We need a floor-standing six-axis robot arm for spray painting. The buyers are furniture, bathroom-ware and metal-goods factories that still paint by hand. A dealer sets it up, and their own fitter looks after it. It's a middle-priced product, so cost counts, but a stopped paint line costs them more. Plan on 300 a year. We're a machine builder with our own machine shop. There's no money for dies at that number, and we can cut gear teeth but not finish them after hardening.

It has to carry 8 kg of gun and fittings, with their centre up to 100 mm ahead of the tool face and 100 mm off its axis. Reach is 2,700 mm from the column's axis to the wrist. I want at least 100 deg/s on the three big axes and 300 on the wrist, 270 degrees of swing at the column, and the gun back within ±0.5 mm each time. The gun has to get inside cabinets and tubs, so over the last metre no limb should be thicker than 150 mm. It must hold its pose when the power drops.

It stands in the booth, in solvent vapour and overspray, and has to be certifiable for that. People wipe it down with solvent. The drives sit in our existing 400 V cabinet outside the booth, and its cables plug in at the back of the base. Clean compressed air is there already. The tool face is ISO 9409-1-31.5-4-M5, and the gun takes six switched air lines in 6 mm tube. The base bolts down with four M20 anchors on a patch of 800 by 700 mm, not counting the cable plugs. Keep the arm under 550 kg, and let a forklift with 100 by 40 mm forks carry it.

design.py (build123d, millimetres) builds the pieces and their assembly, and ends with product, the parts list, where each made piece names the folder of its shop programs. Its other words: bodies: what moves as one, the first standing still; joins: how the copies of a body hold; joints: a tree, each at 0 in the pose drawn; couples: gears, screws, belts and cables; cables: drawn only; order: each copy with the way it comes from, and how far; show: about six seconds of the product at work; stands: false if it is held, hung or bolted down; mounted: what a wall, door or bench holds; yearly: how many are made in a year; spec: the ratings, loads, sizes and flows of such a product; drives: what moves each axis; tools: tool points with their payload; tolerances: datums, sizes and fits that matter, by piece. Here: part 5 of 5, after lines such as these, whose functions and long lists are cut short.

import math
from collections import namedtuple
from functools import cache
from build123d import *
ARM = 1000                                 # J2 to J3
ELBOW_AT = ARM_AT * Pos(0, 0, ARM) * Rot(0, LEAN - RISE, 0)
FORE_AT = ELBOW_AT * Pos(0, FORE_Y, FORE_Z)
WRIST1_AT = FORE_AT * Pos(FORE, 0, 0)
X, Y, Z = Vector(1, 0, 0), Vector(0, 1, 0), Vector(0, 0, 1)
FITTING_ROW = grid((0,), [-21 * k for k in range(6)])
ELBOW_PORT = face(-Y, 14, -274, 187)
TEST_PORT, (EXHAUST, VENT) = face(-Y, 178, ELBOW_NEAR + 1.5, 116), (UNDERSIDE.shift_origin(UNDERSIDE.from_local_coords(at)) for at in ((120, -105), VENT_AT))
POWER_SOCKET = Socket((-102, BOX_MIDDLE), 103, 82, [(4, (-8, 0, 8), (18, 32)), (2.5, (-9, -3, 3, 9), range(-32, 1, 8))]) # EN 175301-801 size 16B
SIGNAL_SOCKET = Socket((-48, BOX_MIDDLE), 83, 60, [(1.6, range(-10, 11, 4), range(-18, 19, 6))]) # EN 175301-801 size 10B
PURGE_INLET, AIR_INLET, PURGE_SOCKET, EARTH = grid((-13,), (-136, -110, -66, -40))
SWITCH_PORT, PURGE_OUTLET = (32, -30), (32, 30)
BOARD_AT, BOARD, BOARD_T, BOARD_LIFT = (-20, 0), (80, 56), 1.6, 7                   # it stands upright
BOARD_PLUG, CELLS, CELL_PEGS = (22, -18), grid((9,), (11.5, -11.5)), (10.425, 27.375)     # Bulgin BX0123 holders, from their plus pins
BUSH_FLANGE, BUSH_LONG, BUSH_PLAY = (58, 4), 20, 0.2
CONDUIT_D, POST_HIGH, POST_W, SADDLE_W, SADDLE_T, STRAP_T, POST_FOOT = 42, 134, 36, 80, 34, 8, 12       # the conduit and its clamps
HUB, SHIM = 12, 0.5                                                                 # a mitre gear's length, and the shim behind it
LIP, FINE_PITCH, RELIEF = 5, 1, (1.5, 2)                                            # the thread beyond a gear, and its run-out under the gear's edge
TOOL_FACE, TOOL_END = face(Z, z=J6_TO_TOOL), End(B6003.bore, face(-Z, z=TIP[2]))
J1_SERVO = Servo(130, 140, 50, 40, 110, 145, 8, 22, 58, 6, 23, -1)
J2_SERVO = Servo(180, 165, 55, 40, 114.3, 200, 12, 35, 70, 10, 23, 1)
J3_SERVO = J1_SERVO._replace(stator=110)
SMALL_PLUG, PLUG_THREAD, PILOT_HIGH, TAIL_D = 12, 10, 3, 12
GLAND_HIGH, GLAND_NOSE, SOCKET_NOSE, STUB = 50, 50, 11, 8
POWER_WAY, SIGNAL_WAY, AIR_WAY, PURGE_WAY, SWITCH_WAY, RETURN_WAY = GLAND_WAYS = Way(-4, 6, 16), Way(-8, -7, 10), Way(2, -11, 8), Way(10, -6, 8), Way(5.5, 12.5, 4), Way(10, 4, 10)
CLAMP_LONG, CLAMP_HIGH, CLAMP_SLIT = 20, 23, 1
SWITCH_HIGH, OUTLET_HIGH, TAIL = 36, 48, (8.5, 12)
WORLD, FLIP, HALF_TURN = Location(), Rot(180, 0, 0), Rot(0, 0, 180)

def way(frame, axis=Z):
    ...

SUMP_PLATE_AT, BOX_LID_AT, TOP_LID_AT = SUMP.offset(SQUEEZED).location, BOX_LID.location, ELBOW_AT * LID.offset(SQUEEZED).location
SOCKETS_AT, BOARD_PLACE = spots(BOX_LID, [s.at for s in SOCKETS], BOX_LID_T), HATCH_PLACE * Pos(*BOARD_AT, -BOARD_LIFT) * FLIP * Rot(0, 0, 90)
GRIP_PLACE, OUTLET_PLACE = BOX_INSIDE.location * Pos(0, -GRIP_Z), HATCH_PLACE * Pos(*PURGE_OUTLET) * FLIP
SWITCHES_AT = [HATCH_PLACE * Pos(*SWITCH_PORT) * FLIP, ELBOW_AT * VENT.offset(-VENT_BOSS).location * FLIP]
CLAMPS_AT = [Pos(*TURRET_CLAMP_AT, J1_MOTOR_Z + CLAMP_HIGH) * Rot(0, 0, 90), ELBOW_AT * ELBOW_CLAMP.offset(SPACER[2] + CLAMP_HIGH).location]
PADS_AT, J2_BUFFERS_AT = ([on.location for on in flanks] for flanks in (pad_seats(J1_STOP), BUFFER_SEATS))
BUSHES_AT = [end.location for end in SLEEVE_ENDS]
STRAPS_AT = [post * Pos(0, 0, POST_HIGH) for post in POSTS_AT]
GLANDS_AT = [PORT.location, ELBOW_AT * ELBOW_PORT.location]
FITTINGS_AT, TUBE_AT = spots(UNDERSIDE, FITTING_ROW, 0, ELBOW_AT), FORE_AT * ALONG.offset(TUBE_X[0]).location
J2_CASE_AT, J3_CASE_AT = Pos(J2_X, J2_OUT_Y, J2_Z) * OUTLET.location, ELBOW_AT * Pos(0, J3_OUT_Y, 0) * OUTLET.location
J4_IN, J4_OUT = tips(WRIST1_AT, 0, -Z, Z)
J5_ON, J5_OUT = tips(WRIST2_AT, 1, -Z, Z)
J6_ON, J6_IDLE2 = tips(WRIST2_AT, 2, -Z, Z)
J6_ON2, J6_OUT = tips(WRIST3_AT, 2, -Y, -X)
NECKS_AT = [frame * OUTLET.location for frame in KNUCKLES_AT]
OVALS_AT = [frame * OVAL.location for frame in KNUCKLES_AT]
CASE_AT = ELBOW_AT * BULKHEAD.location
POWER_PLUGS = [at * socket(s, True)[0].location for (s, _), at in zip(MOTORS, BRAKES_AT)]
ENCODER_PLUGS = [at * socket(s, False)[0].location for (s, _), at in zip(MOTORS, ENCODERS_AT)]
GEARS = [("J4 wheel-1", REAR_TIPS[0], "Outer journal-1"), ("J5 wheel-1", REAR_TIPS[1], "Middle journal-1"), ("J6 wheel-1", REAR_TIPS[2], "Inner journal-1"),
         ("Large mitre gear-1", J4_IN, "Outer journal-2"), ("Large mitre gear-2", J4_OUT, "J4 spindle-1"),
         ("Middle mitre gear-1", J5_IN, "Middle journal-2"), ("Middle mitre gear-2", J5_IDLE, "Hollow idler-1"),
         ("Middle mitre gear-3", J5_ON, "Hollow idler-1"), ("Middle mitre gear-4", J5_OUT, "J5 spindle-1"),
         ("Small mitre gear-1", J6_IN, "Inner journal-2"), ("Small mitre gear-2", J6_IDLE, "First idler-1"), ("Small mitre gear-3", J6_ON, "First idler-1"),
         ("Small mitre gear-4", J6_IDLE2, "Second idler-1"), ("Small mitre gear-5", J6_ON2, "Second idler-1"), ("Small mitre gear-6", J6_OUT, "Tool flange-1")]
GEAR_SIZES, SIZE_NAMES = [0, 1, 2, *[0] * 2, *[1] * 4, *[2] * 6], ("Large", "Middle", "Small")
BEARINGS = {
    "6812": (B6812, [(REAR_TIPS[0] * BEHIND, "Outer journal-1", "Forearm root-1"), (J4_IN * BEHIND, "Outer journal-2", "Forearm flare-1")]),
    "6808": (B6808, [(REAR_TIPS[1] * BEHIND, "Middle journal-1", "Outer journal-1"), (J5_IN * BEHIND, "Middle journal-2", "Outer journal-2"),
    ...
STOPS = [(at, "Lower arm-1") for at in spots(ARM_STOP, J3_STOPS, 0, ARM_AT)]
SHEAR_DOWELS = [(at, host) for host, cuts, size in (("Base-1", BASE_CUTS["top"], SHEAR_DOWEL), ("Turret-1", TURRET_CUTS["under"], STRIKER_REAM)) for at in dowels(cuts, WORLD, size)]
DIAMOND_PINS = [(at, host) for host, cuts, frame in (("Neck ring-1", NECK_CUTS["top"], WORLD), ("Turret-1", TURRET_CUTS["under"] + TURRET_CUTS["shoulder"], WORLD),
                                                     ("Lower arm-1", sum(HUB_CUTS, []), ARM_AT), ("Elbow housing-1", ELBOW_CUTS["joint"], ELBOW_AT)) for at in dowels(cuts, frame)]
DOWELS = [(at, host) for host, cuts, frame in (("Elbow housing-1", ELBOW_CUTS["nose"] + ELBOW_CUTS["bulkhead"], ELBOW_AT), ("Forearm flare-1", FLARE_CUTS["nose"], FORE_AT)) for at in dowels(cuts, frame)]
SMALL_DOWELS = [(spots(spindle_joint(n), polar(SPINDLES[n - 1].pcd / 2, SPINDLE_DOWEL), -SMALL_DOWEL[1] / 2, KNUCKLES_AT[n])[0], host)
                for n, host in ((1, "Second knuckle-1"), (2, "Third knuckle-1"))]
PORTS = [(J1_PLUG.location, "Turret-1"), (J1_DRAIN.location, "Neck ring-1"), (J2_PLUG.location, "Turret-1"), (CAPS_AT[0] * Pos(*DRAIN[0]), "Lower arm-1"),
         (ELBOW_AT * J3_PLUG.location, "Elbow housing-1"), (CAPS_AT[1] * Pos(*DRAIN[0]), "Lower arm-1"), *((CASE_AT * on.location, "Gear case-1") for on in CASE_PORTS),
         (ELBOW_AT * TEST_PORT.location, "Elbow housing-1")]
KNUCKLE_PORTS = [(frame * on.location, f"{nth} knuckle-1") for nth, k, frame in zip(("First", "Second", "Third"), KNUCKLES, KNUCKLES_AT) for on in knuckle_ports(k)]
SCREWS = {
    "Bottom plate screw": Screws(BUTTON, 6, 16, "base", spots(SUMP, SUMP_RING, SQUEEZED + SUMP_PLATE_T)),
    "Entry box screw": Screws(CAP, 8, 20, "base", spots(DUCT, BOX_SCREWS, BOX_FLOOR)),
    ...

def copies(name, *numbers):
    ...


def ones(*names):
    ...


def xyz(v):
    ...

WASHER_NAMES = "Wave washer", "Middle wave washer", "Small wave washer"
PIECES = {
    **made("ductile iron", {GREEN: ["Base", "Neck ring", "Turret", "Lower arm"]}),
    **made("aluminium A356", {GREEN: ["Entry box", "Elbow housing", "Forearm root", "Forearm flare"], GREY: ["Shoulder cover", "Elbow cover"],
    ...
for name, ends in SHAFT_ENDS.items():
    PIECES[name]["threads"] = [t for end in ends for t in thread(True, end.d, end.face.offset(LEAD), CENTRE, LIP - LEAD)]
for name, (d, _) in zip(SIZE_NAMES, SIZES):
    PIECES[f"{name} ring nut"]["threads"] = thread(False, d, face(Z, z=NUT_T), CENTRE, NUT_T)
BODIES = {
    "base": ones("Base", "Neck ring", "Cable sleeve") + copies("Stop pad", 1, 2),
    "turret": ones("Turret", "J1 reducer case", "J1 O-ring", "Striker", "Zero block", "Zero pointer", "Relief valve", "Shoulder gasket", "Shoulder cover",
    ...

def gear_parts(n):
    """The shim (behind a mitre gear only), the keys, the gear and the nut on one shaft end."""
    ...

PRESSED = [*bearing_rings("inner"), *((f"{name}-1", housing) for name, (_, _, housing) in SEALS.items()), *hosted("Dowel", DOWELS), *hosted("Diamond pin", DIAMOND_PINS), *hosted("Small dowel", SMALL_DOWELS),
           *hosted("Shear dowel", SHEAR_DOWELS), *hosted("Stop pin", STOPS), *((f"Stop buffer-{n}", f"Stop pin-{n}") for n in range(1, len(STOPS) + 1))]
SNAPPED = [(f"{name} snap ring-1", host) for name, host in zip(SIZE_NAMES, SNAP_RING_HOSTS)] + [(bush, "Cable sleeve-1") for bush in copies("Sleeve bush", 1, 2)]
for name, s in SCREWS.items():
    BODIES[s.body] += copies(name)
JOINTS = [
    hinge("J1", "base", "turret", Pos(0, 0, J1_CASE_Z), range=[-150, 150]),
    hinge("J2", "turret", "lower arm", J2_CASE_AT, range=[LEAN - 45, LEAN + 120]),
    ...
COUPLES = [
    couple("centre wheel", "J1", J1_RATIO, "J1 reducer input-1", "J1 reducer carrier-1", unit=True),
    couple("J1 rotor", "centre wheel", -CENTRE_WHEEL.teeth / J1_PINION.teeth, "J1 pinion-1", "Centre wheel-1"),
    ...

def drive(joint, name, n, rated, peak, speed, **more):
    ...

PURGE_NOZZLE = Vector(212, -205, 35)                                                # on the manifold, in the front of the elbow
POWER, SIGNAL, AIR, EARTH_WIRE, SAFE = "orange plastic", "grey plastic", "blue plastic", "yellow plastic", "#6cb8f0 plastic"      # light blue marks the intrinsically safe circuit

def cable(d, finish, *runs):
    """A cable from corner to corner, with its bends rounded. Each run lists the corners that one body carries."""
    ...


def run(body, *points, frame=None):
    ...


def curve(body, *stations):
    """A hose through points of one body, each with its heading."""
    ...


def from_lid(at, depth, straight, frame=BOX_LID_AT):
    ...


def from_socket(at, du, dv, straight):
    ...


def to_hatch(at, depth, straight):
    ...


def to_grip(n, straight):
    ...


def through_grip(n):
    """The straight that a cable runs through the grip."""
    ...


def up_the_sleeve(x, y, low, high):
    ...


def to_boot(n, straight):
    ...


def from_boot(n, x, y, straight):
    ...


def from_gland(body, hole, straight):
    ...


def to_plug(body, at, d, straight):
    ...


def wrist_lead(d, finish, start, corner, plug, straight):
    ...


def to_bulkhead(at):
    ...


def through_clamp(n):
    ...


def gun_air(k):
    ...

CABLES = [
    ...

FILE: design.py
    cable(16, POWER, through_grip(3), up_the_sleeve(9, -9, 64, 558), run("turret", (-55, 102, 647)),
          run("turret", (0, 67, 0), (0, -CLAMP_LONG / 2, 0), (0, -92, 0), frame=CLAMPS_AT[0]), run("turret", (94, -78, 461)), from_gland("turret", POWER_WAY, 20)[::-1]),
    cable(13, SIGNAL, through_grip(5), up_the_sleeve(-8, 11, 95, 590), run("turret", (-33, 108, 568)), to_boot(0, 55)),
    cable(8, AIR, from_lid(AIR_INLET, 11, 17), to_grip(4, 22)[:1], through_grip(4)[1:], run("base", (-16, 33, 137)), up_the_sleeve(14, 6, 160, 409),
          run("turret", (64, -34, 433), (95, -88, 433)), from_gland("turret", AIR_WAY, 19)[::-1]),
    cable(8, AIR, from_lid(PURGE_INLET, 11, 15), to_grip(2, 22)[:1], through_grip(2)[1:], run("base", (-37, 43, 155)), up_the_sleeve(6, 15, 145, 402),
          run("turret", (76, -11, 447), (95, -117, 439)), from_gland("turret", PURGE_WAY, 20)[::-1]),
    cable(4, SAFE, from_socket(PURGE_SOCKET, -4, 0, 22), to_grip(0, 2)[:1], through_grip(0)[1:], run("base", (-94, -4, 123)), up_the_sleeve(1, 3, 151, 491),
          run("turret", (56, -7, 497), (98, -110, 467)), from_gland("turret", SWITCH_WAY, 14)[::-1]),
    cable(4, EARTH_WIRE, from_socket(POWER_SOCKET.at, 8, 36, 16), from_lid(EARTH, 11, 15)[::-1]),
    cable(4, EARTH_WIRE, from_lid((EARTH[0] + 6, EARTH[1]), 6.8, 35), run("base", (0, 0, 27), (0, 0, 8), frame=SCREWS["Entry box screw"].places[0])),
    # These three leads are long enough for the hatch to come 100 off the lid.
    cable(4, SAFE, from_socket(PURGE_SOCKET, 2, -3.5, 16), run("base", (-315, 35, 67), (-315, 95, 111)), to_hatch(SWITCH_PORT, SWITCH_HIGH, 21)),
    cable(4, SAFE, from_socket(PURGE_SOCKET, 2, 3.5, 16), run("base", (-310, 34, 46)), to_hatch((PURGE_OUTLET[0] + 11, PURGE_OUTLET[1]), OUTLET_HIGH, 25)),
    cable(3, "red plastic", from_socket(SIGNAL_SOCKET.at, 12, -26, 18), run("base", (-310, -16, 133), (-310, 53, 126)),
          to_hatch((BOARD_AT[0] - BOARD_PLUG[1], BOARD_AT[1] - BOARD_PLUG[0]), BOARD_LIFT + BOARD_T, 38)),
    cable(11, POWER, from_boot(1, -6, -4, 65), run("turret", (102, 1, 397)), to_plug("turret", POWER_PLUGS[0], J1_SERVO.plug, 66)),
    cable(6, SIGNAL, from_boot(0, -3, 8, 17), run("turret", (75, -25, 469), (97, -89, 505)), to_plug("turret", ENCODER_PLUGS[0], SMALL_PLUG, 16)),
    cable(12, POWER, from_boot(1, 5, 4, 39), to_plug("turret", POWER_PLUGS[1], J2_SERVO.plug, 44)),
    cable(6, SIGNAL, from_boot(0, 6, 6, 22), run("turret", (95, 109, 494)), to_plug("turret", ENCODER_PLUGS[1], SMALL_PLUG, 28)),
    cable(10, SIGNAL, from_boot(0, 0, -5, 34), run("turret", (75, -98, 413)), from_gland("turret", SIGNAL_WAY, 20)[::-1]),

    # Both trunks, both tubes and the purge switch's cable run on inside the conduit, from the turret through the lower arm to the elbow; they are drawn to its glands
    {"d": CONDUIT_D, "finish": "black rubber", "through": [
        *curve("turret", (GLANDS_AT[0].position - Y * GLAND_HIGH, -Y), ((90, -370, 395), (0.2, -0.75, -0.65))),
        *curve("lower arm", ((-55, -495, -200), (0.85, -0.3, 0.45))), *through_clamp(0), *curve("lower arm", ((0, -391, 200), Z), ((0, -391, 750), Z)),
        *through_clamp(1), *curve("lower arm", ((15, -525, ARM + 110), (0.2, 0.15, 0.95))),
        *curve("elbow", ((0, -440, 200), (0.15, 0.95, 0.15)), (ELBOW_PORT.origin - Y * GLAND_HIGH, Y))]},
    cable(16, POWER, from_gland("elbow", POWER_WAY, 57), to_boot(2, 0)[1:]),
    cable(10, SIGNAL, from_gland("elbow", SIGNAL_WAY, 8), run("elbow", (-7, -199, 181), (-26, -176, 193)), to_boot(3, 8)),
    cable(9, POWER, from_boot(2, 0, -7, 13), run("elbow", (-82, -173, 62)), to_plug("elbow", POWER_PLUGS[2], J3_SERVO.plug, 48)),
    cable(5, SIGNAL, from_boot(3, 0, -8, 9), run("elbow", (-88, -162, 86), (-72, -145, 45), (-69, -132, 8)), to_plug("elbow", ENCODER_PLUGS[2], SMALL_PLUG, 33)),
    wrist_lead(7, POWER, from_boot(2, -8, 1, 23), (-58, -127, 79), POWER_PLUGS[3], 30),
    wrist_lead(7, POWER, from_boot(2, 8, 1, 36), (-72, -71, 131), POWER_PLUGS[4], 29),
    wrist_lead(7, POWER, from_boot(2, 0, 8, 29), (-71, -105, 101), POWER_PLUGS[5], 19),
    wrist_lead(5, SIGNAL, from_boot(3, -4, 8, 32), (-78, -107, 138), ENCODER_PLUGS[3], 15),
    wrist_lead(5, SIGNAL, from_boot(3, -8, 0, 18), (-85, -73, 116), ENCODER_PLUGS[4], 24),
    wrist_lead(5, SIGNAL, from_boot(3, 4, 7, 21), (-93, -103, 135), ENCODER_PLUGS[5], 19),
    cable(4, SIGNAL, from_boot(3, 4, -2, 16), run("elbow", (-85, -186, 99), (-19, -185, 82), (59, -179, 66), (135, -181, 34), (135, -195, 34))),
    cable(4, SAFE, from_gland("elbow", SWITCH_WAY, 29), run("elbow", (17, -145, 183), (-4, -141, 87), (67, -148, 59)),
          run("elbow", (0, 0, SWITCH_HIGH + 14), (0, 0, SWITCH_HIGH), frame=SWITCHES_AT[1])),
    cable(8, AIR, from_gland("elbow", AIR_WAY, 63), run("elbow", (104, -230, 155), (150, -212, 62), (150, -212, 47))),
    cable(8, AIR, from_gland("elbow", PURGE_WAY, 44), run("elbow", (107, -233, 123), (116, -214, 58), (116, -214, 47))),
    cable(6, AIR, run("elbow", (190, -195, 22), (190, -180, 22)), to_bulkhead(ELBOW_AT * EXHAUST.location)),
    *(gun_air(k) for k in range(len(FITTING_ROW)))]


def put(what, frame=None, axis=Z, travel=60):
    return {"put": [what] if isinstance(what, str) else what, **({"from": xyz(way(frame, axis)), "travel": travel} if frame else {})}


def lead_in(what, frame, *moves):
    """Put in by several straight moves, listed from its place outward."""
    return {"put": [what] if isinstance(what, str) else what, "path": [xyz(way(frame, Vector(move))) for move in moves]}


def group(name, *steps):
    return {"group": name, "steps": list(steps)}


def fasten(name, *numbers):
    s = SCREWS[name]
    return put(copies(name, *numbers), s.places[numbers[0] - 1 if numbers else 0], Z, s.long + 2)


def fasten_each(name, *moves):
    """Screws that come in from the side, under something, before they go down their holes."""
    s = SCREWS[name]
    middle = sum((at.position for at in s.places), Vector()) / len(s.places)
    return [{"put": [copy], "path": [xyz(way(at) * (s.long + 2)), *(xyz(move) for move in moves or [(at.position - middle).normalized() * 40])]}
            for copy, at in zip(copies(name), s.places)]


def bearing(name, n, axis=Z, travel=60):
    return put([f"{name} inner ring-{n}", f"{name} outer ring-{n}"], BEARINGS[name][1][n - 1][0], axis, travel)


def gear(copy, *moves):
    """Its shim, its keys, the gear and its nut; moves take each on from beyond the shaft's end."""
    n, at = next((n, at) for n, (name, at, _) in enumerate(GEARS) if name == copy)
    steps = [lead_in(part, at, (0, 0, HUB + LIP + 4 if moves else 30)) for part in gear_parts(n)]
    for step in steps:
        step["path"] += [xyz(move) for move in moves]
    return steps


def set_in(name, places, *numbers):
    """Dowels and plugs, each along its own axis."""
    return [put(f"{name}-{n}", places[n - 1][0], Z, 24 if places is SHEAR_DOWELS else 14) for n in numbers]


def stop_pins(*numbers):
    return [step for n in numbers for step in (group(f"stop {n}", put(f"Stop pin-{n}"), put(f"Stop buffer-{n}", STOPS[n - 1][0], -Z)), put(f"@stop {n}", STOPS[n - 1][0]))]


def motor(name, n=1):
    return [f"{name} {part}-{n}" for part in ("stator", "rotor", "brake", "encoder")]


def reducer(name):
    return ones(*(f"{name} reducer {part}" for part in ("case", "carrier", "input")))


def shaft(k, name, size):
    """It is welded, dressed flush, straightened and ground between centres. Its front bearing is pressed on at the bench, and the rest is fitted once it is in the forearm.
    Each bearing is pressed on by its inner ring, with the shaft's other end backed up."""
    return [group(f"{name} shaft", put(f"{name} tube-1"), put(f"{name} journal-1", FORE_AT, -X, 40), put(f"{name} journal-2", FORE_AT, X, 40), bearing(size, 2)),
            put(f"@{name} shaft", FORE_AT, X, 1270), put(f"{SIZE_NAMES[k]} snap ring-1", FORE_AT, X, 30), *gear(f"{SIZE_NAMES[k]} mitre gear-1"),
            put(f"{WASHER_NAMES[k]}-1", FORE_AT, -X), bearing(size, 1), *gear(f"J{k + 4} wheel-1")]


def stop_pads(joint, name, places):
    return [step for n, at in enumerate(places, 1) for step in (put(f"{name}-{n}", at, Z, 20), fasten(f"{joint} pad screw", n))]


def harness_clamp(n, name):
    """The harness comes in one piece, with its boots shrunk on, and is laid in between the halves."""
    return [put(part, CLAMPS_AT[n], Z, 40) for part in (f"{name} clamp-1", copies("Breakout boot", 2 * n + 1, 2 * n + 2), f"{name} clamp-2")] + [fasten(f"{name} clamp screw")]


def plugs(k, power):
    return [put(power, POWER_PLUGS[k], Z, 12), put(f"Encoder plug-{k + 1}", ENCODER_PLUGS[k], Z, 12)]


FIRST_OVAL_WAY = way(WRIST1_AT, Y * -30), way(WRIST1_AT, X * 130)
ORDER = [
    put("Base-1"), put("Entry box-1", WORLD, -X), fasten("Entry box screw"), put("Cable grip-1", WORLD, -X, 130), fasten("Cable grip screw"),
    group("box lid", put("Box lid-1"), put(ones("Power socket", "Signal socket", "Purge socket"), BOX_LID_AT), fasten("Socket screw"), put(copies("Air inlet", 1, 2), BOX_LID_AT),
          fasten("Earth screw"), put("Earth nut-1", BOX_LID_AT, -Z, 20)),
    put("Box gasket-1", WORLD, -X), put("@box lid", WORLD, -X), fasten("Box lid screw"),
    group("hatch", put("Service hatch-1"), put(copies("Standoff", 1, 2, 3, 4), BOX_LID_AT, Z, 20), put("Battery board-1", BOARD_PLACE), fasten("Board screw"),
          put(ones("Pressure switch", "Purge outlet valve"), BOX_LID_AT, -Z)),
    put("Hatch gasket-1", WORLD, -X), put("@hatch", WORLD, -X), fasten("Hatch screw"),
    group("J1 reducer", put(reducer("J1")), put("J1 O-ring-1", WORLD), put("Centre wheel-1", WORLD), fasten("Centre wheel screw")),
    group("neck ring", put("Neck ring-1"), *set_in("Diamond pin", DIAMOND_PINS, 1), *set_in("Screw plug", PORTS, 2)),
    *set_in("Shear dowel", SHEAR_DOWELS, 1), put("@neck ring", WORLD), fasten("Deck screw"), *stop_pads("J1", "Stop pad", PADS_AT), put("Zero bracket-1", WORLD), fasten("Bracket screw"),
    group("waist", put("Turret-1"), *set_in("Diamond pin", DIAMOND_PINS, 2, 3), put("@J1 reducer", WORLD, -Z, 80), fasten("J1 case screw"),
          put("Striker-1", WORLD, -Z), fasten("Striker screw"), put(copies("Shear dowel", 2, 3), WORLD, -Z, 65), put("Zero block-1", WORLD, -Z), fasten("Zero block screw"),
          lead_in("J1 seal-1", WORLD, (0, 0, 30), (0, 250, 250)), lead_in("Relief valve-1", WORLD, (0, 0, -17), (60, 60, 0))),
    group("sleeve", put("Cable sleeve-1"), *(put(f"Sleeve bush-{n}", at, Z, BUSH_LONG + 6) for n, at in enumerate(BUSHES_AT, 1))),
    put("@waist", WORLD, Z, 80), fasten("J1 carrier screw"), put("@sleeve", WORLD, -Z, 400), fasten("Sleeve screw"),
    put("Bottom gasket-1", WORLD, -Z, 20), put("Bottom plate-1", WORLD, -Z, 20), fasten("Bottom plate screw"),
    group("J1 motor", put(motor("J1")), put("J1 pinion-1", WORLD, -Z), fasten("J1 set screw")),
    lead_in("@J1 motor", WORLD, (0, 0, 74), (0, 350, 60)), *fasten_each("J1 motor screw", Z * 220, (0, 200, 200)),
    *(lead_in(plug, WORLD, (0, 0, -12), (35, 0, 0), (0, 350, 0)) for plug in ones("Power plug", "Encoder plug")),
    *harness_clamp(0, "Turret"),
    group("J2 reducer", put(reducer("J2")), put("J2 O-ring-1", J2_CASE_AT, Z, 90)), put("@J2 reducer", WORLD, -Y, 90), fasten("J2 case screw"), *stop_pads("J2", "J2 buffer", J2_BUFFERS_AT),
    put(motor("J2"), WORLD, Y, 450), fasten("J2 motor screw"), *plugs(1, "Power plug-2"), put("Zero pointer-1", WORLD), fasten("Pointer screw"),
    *set_in("Screw plug", PORTS, 1, 3), put("Conduit gland-1", WORLD, -Y, 100),
    put("Shoulder gasket-1", WORLD, Y, 400), put("Shoulder cover-1", WORLD, Y, 400), fasten("Shoulder cover screw"),
    group("lower arm", put("Lower arm-1"), *set_in("Diamond pin", DIAMOND_PINS, 4, 5), *set_in("Screw plug", PORTS, 4, 6), *stop_pins(1, 2)),
    put("@lower arm", WORLD, -Y), fasten("J2 output screw"),
    group("J3 reducer", put(reducer("J3")), put("J3 O-ring-1", J3_CASE_AT, Z, 90)),
    group("gear case", put("Gear case-1"), *set_in("Screw plug", PORTS, 7, 8), *(step for k in (1, 2, 3) for step in (
        group(f"gearhead {k}", put([f"Gearhead{part}-{k}" for part in ("", " output", " input")]), put(f"Wrist pinion-{k}", CASE_AT, -Z), fasten(f"J{k + 3} set screw")),
        put(f"@gearhead {k}", CASE_AT, Z, 80))), fasten("Gearhead screw"), *(put(motor("Wrist", k), CASE_AT) for k in (1, 2, 3)), fasten("Wrist motor screw")),
    group("elbow", put("Elbow housing-1"), *set_in("Diamond pin", DIAMOND_PINS, 6), *set_in("Dowel", DOWELS, 1, 2, 3, 4), put("@J3 reducer", WORLD, -Y, 90), fasten("J3 case screw"),
          put("Elbow pointer-1", WORLD, -Y), fasten("Elbow pointer screw"),
          lead_in("Valve manifold-1", ELBOW_AT, (0, 40, 0), (-60, 0, 40), (0, 350, 0)), fasten("Manifold screw"),
          put(copies("Air fitting", *range(1, 7)) + ones("Exhaust silencer", "Breather"), FITTINGS_AT[0], Z, 30), put("Pressure switch-2", SWITCHES_AT[1], Z, 12),
          lead_in("@gear case", ELBOW_AT, (-12, 0, 0), (-36, 4, -4), (-85, 45, -8), (0, 350, 0)), fasten("Gear case screw"),
          put(copies("Clamp spacer", 1, 2), CLAMPS_AT[1], Z, 40), *harness_clamp(1, "Elbow"), *(step for k in (1, 2, 3) for step in plugs(k + 2, f"Wrist power plug-{k}")),
          put(motor("J3"), WORLD, Y, 350), fasten("J3 motor screw"), *plugs(2, "Power plug-3"), put("Conduit gland-2", WORLD, -Y, 100),
          *set_in("Screw plug", PORTS, 5, 9), fasten("Blanking screw")),
    put("@elbow", WORLD, Y, 90), fasten("J3 output screw"),
    put(ones("Shoulder cap", "Elbow cap"), WORLD, -Y, 150), put(copies("Clamp post", 1, 2), WORLD, -Y, 150), fasten("Post screw"),
    *(step for n, at in enumerate(STRAPS_AT, 1) for step in (put(f"Clamp strap-{n}", at), fasten("Strap screw", 2 * n - 1, 2 * n))),
    group("forearm", put("Forearm tube-1"), put("Forearm root-1", FORE_AT, -X), put("Forearm flare-1", FORE_AT, X), put(copies("Socket pin", 1, 2), FORE_AT, -Z, 20),
          fasten("Tube screw"), *set_in("Dowel", DOWELS, 5),
          *shaft(0, "Outer", "6812"), *shaft(1, "Middle", "6808"), *shaft(2, "Inner", "6903")),
    put("@forearm", FORE_AT, X, 100), fasten("Root screw"),
    put("Top gasket-1", TOP_LID_AT), put("Top lid-1", TOP_LID_AT), fasten("Top lid screw"),
    put("Elbow gasket-1", WORLD, Y, 350), put("Elbow cover-1", WORLD, Y, 350), *fasten_each("Elbow cover screw"),
    group("J6 cap", put("J6 seal cap-1"), put("J6 seal-1", NECKS_AT[2])),
    group("hand", put("Tool flange-1"), put("@J6 cap", J6_OUT, Z, 80), bearing("6804", 1, -Z, 70), put("J6 neck-1", J6_OUT, Z, 70), fasten("J6 cap screw"),
          bearing("6003", 1), *gear("Small mitre gear-6")),
    group("second idler", put("Second idler-1"), bearing("6903", 6), *gear("Small mitre gear-5")),
    group("J5 spindle", put("J5 spindle-1"), put("@second idler", J6_ON2, Z, 110), bearing("6903", 5)),
    group("J5 neck", put("J5 neck-1"), put("J5 seal-1", NECKS_AT[1])),
    group("third knuckle", put("Third knuckle-1"), *set_in("Small dowel", SMALL_DOWELS, 2), *set_in("Knuckle plug", KNUCKLE_PORTS, 5, 6),
          put("@J5 spindle", J5_OUT), fasten("J5 spindle screw"), put("@J5 neck", J5_OUT, Z, 80), bearing("J5 roller", 1), put("J5 bearing seat-1", J5_OUT),
          *gear("Middle mitre gear-4"), *gear("Small mitre gear-4"), put("@hand", NECKS_AT[2]), fasten("J6 neck screw"), put("Third oval-1", OVALS_AT[2]), fasten("Third oval screw")),
    group("first idler", put("First idler-1"), bearing("6903", 4), *gear("Small mitre gear-3")),
    group("idlers", put("Hollow idler-1"), bearing("6808", 4), *gear("Middle mitre gear-3"), put("@first idler", J6_ON, Z, 100), bearing("6903", 3)),
    group("J4 spindle", put("J4 spindle-1"), put("@idlers", J5_ON, Z, 100), bearing("6808", 3)),
    group("second knuckle", put("Second knuckle-1"), *set_in("Small dowel", SMALL_DOWELS, 1), *set_in("Knuckle plug", KNUCKLE_PORTS, 3, 4),
          put("@J4 spindle", J4_OUT), fasten("J4 spindle screw"), put("@third knuckle", NECKS_AT[1]), *fasten_each("J5 neck screw"),
          put("Second oval-1", OVALS_AT[1]), fasten("Second oval screw")),
    group("J4 bearing", put("J4 bearing seat-1"), bearing("J4 roller", 1, -Z)), group("J4 cap", put("J4 seal cap-1"), put("J4 seal-1", NECKS_AT[0])),
    # While the J4 spindle is pressed in, a sleeve through the open oval backs up the roller bearing's inner ring.
    group("wrist", put("First knuckle-1"), *set_in("Knuckle plug", KNUCKLE_PORTS, 1, 2), put("@J4 bearing", NECKS_AT[0]), put("@J4 cap", NECKS_AT[0]), fasten("J4 neck screw"),
          put("@second knuckle", NECKS_AT[0], Z, 80), *(step for name in SIZE_NAMES for step in gear(f"{name} mitre gear-2", *FIRST_OVAL_WAY))),
    group("first oval", put("First oval-1"), put(copies("Weld stud", 1, 2), OVALS_AT[0], -Z, 20)),
    put("@wrist", FORE_AT, X, 110), fasten("Collar screw"), *fasten_each("Flare screw", way(FORE_AT, X * -40), Y * 40), put("@first oval", OVALS_AT[0]), fasten("First oval screw")]


def return_way(n):
    return xyz((GLANDS_AT[n] * Pos(RETURN_WAY.x, RETURN_WAY.y, GLAND_HIGH - 6)).position)


product = {
    "name": "Spray-painting robot",
    "yearly": 300,
    "pieces": PIECES,
    "bodies": BODIES,
    # Metal flanges and the ovals are closed with liquid gasket. The forearm is bonded on a mandrel through its two bearing seats,
    # in a fixture that clocks root and flare by their dowel holes
    "joins": [*([copy, host, "press"] for copy, host in PRESSED), *([copy, "Service hatch-1", "press"] for copy in copies("Standoff", 1, 2, 3, 4)),
              *([dowel, "Striker-1", "press"] for dowel in copies("Shear dowel", 2, 3)),
              *([copy, host, "snap"] for copy, host in SNAPPED), *([f"Breakout boot-{n}", f"{name} clamp-2", "clamp"] for n, name in enumerate(["Turret"] * 2 + ["Elbow"] * 2, 1)),
              *([end, part, "glue"] for n, end in enumerate(ones("Forearm root", "Forearm flare"), 1) for part in ("Forearm tube-1", f"Socket pin-{n}")),
              *([stud, "First oval-1", "weld"] for stud in copies("Weld stud", 1, 2)),      # by capacitor discharge, which leaves the face unmarked
              *([end, f"{name} tube-1", "weld"] for name in ("Outer", "Middle", "Inner") for end in copies(f"{name} journal", 1, 2))],
    "joints": JOINTS,
    "couples": COUPLES,
    # Current limits hold J4 to J6 to what their keys and mitre teeth bear. The J6 motor turns with J4 as well as with J5
    "drives": [drive("J1", "J1", 1, 1150, 2900, 119), drive("J2", "J2", 1, 1900, 4800, 118), drive("J3", "J3", 1, 770, 1950, 118), drive("J4", "Wrist", 1, 45, 75, 360),
               drive("J5", "Wrist", 2, 30, 50, 360, **{"with": "J4"}), drive("J6", "Wrist", 3, 12, 20, 500, **{"with": "J5"})],
    "tools": [{"on": "Tool flange-1", "at": xyz((NECKS_AT[2] * TOOL_FACE.location).position), "payload_kg": 8}],
    "cables": CABLES,
    "order": ORDER,        # the base stands on trestles until its bottom plate is on, and each cable goes in before its cover
    "show": [{"move": {"J1": -35, "J2": 45, "J3": -25, "J4": -4, "J5": -35, "J6": 90}, "seconds": 1.5},
             {"move": {"J1": 35, "J5": 35}, "seconds": 1.5, "steady": True},
             {"move": {"J2": 62, "J3": -8, "J4": -38, "J6": -270}, "seconds": 1.2},
             {"move": {"J1": -35, "J5": -35}, "seconds": 1.5, "steady": True},
             {"move": {"J1": 0, "J2": 0, "J3": 0, "J4": 0, "J5": 0, "J6": 0}, "seconds": 1.5}],
    "tolerances": {"together": [["Turret", "Striker"]]},
    "stands": False, "mounted": ["Base-1"],
    "spec": {"grams": 455000,
             "mates": [["Tool flange-1", "PCD 31.5"]],
             # Purge air is piped to the front of the elbow and flushes every room in turn: back through the conduit, which is drawn solid,
             # into the turret, down the J1 sleeve and out by the valve on the entry box. The relief valve only limits the pressure
             "flows": [{"of": "air", "bar": 0.08, "bore": 8, "in": xyz((ELBOW_AT * Pos(PURGE_NOZZLE)).position), "out": return_way(1)},
                       {"of": "air", "bar": 0.08, "bore": 8, "in": return_way(0), "out": xyz((OUTLET_PLACE * Pos(0, 0, OUTLET_HIGH - 6)).position)}]}}
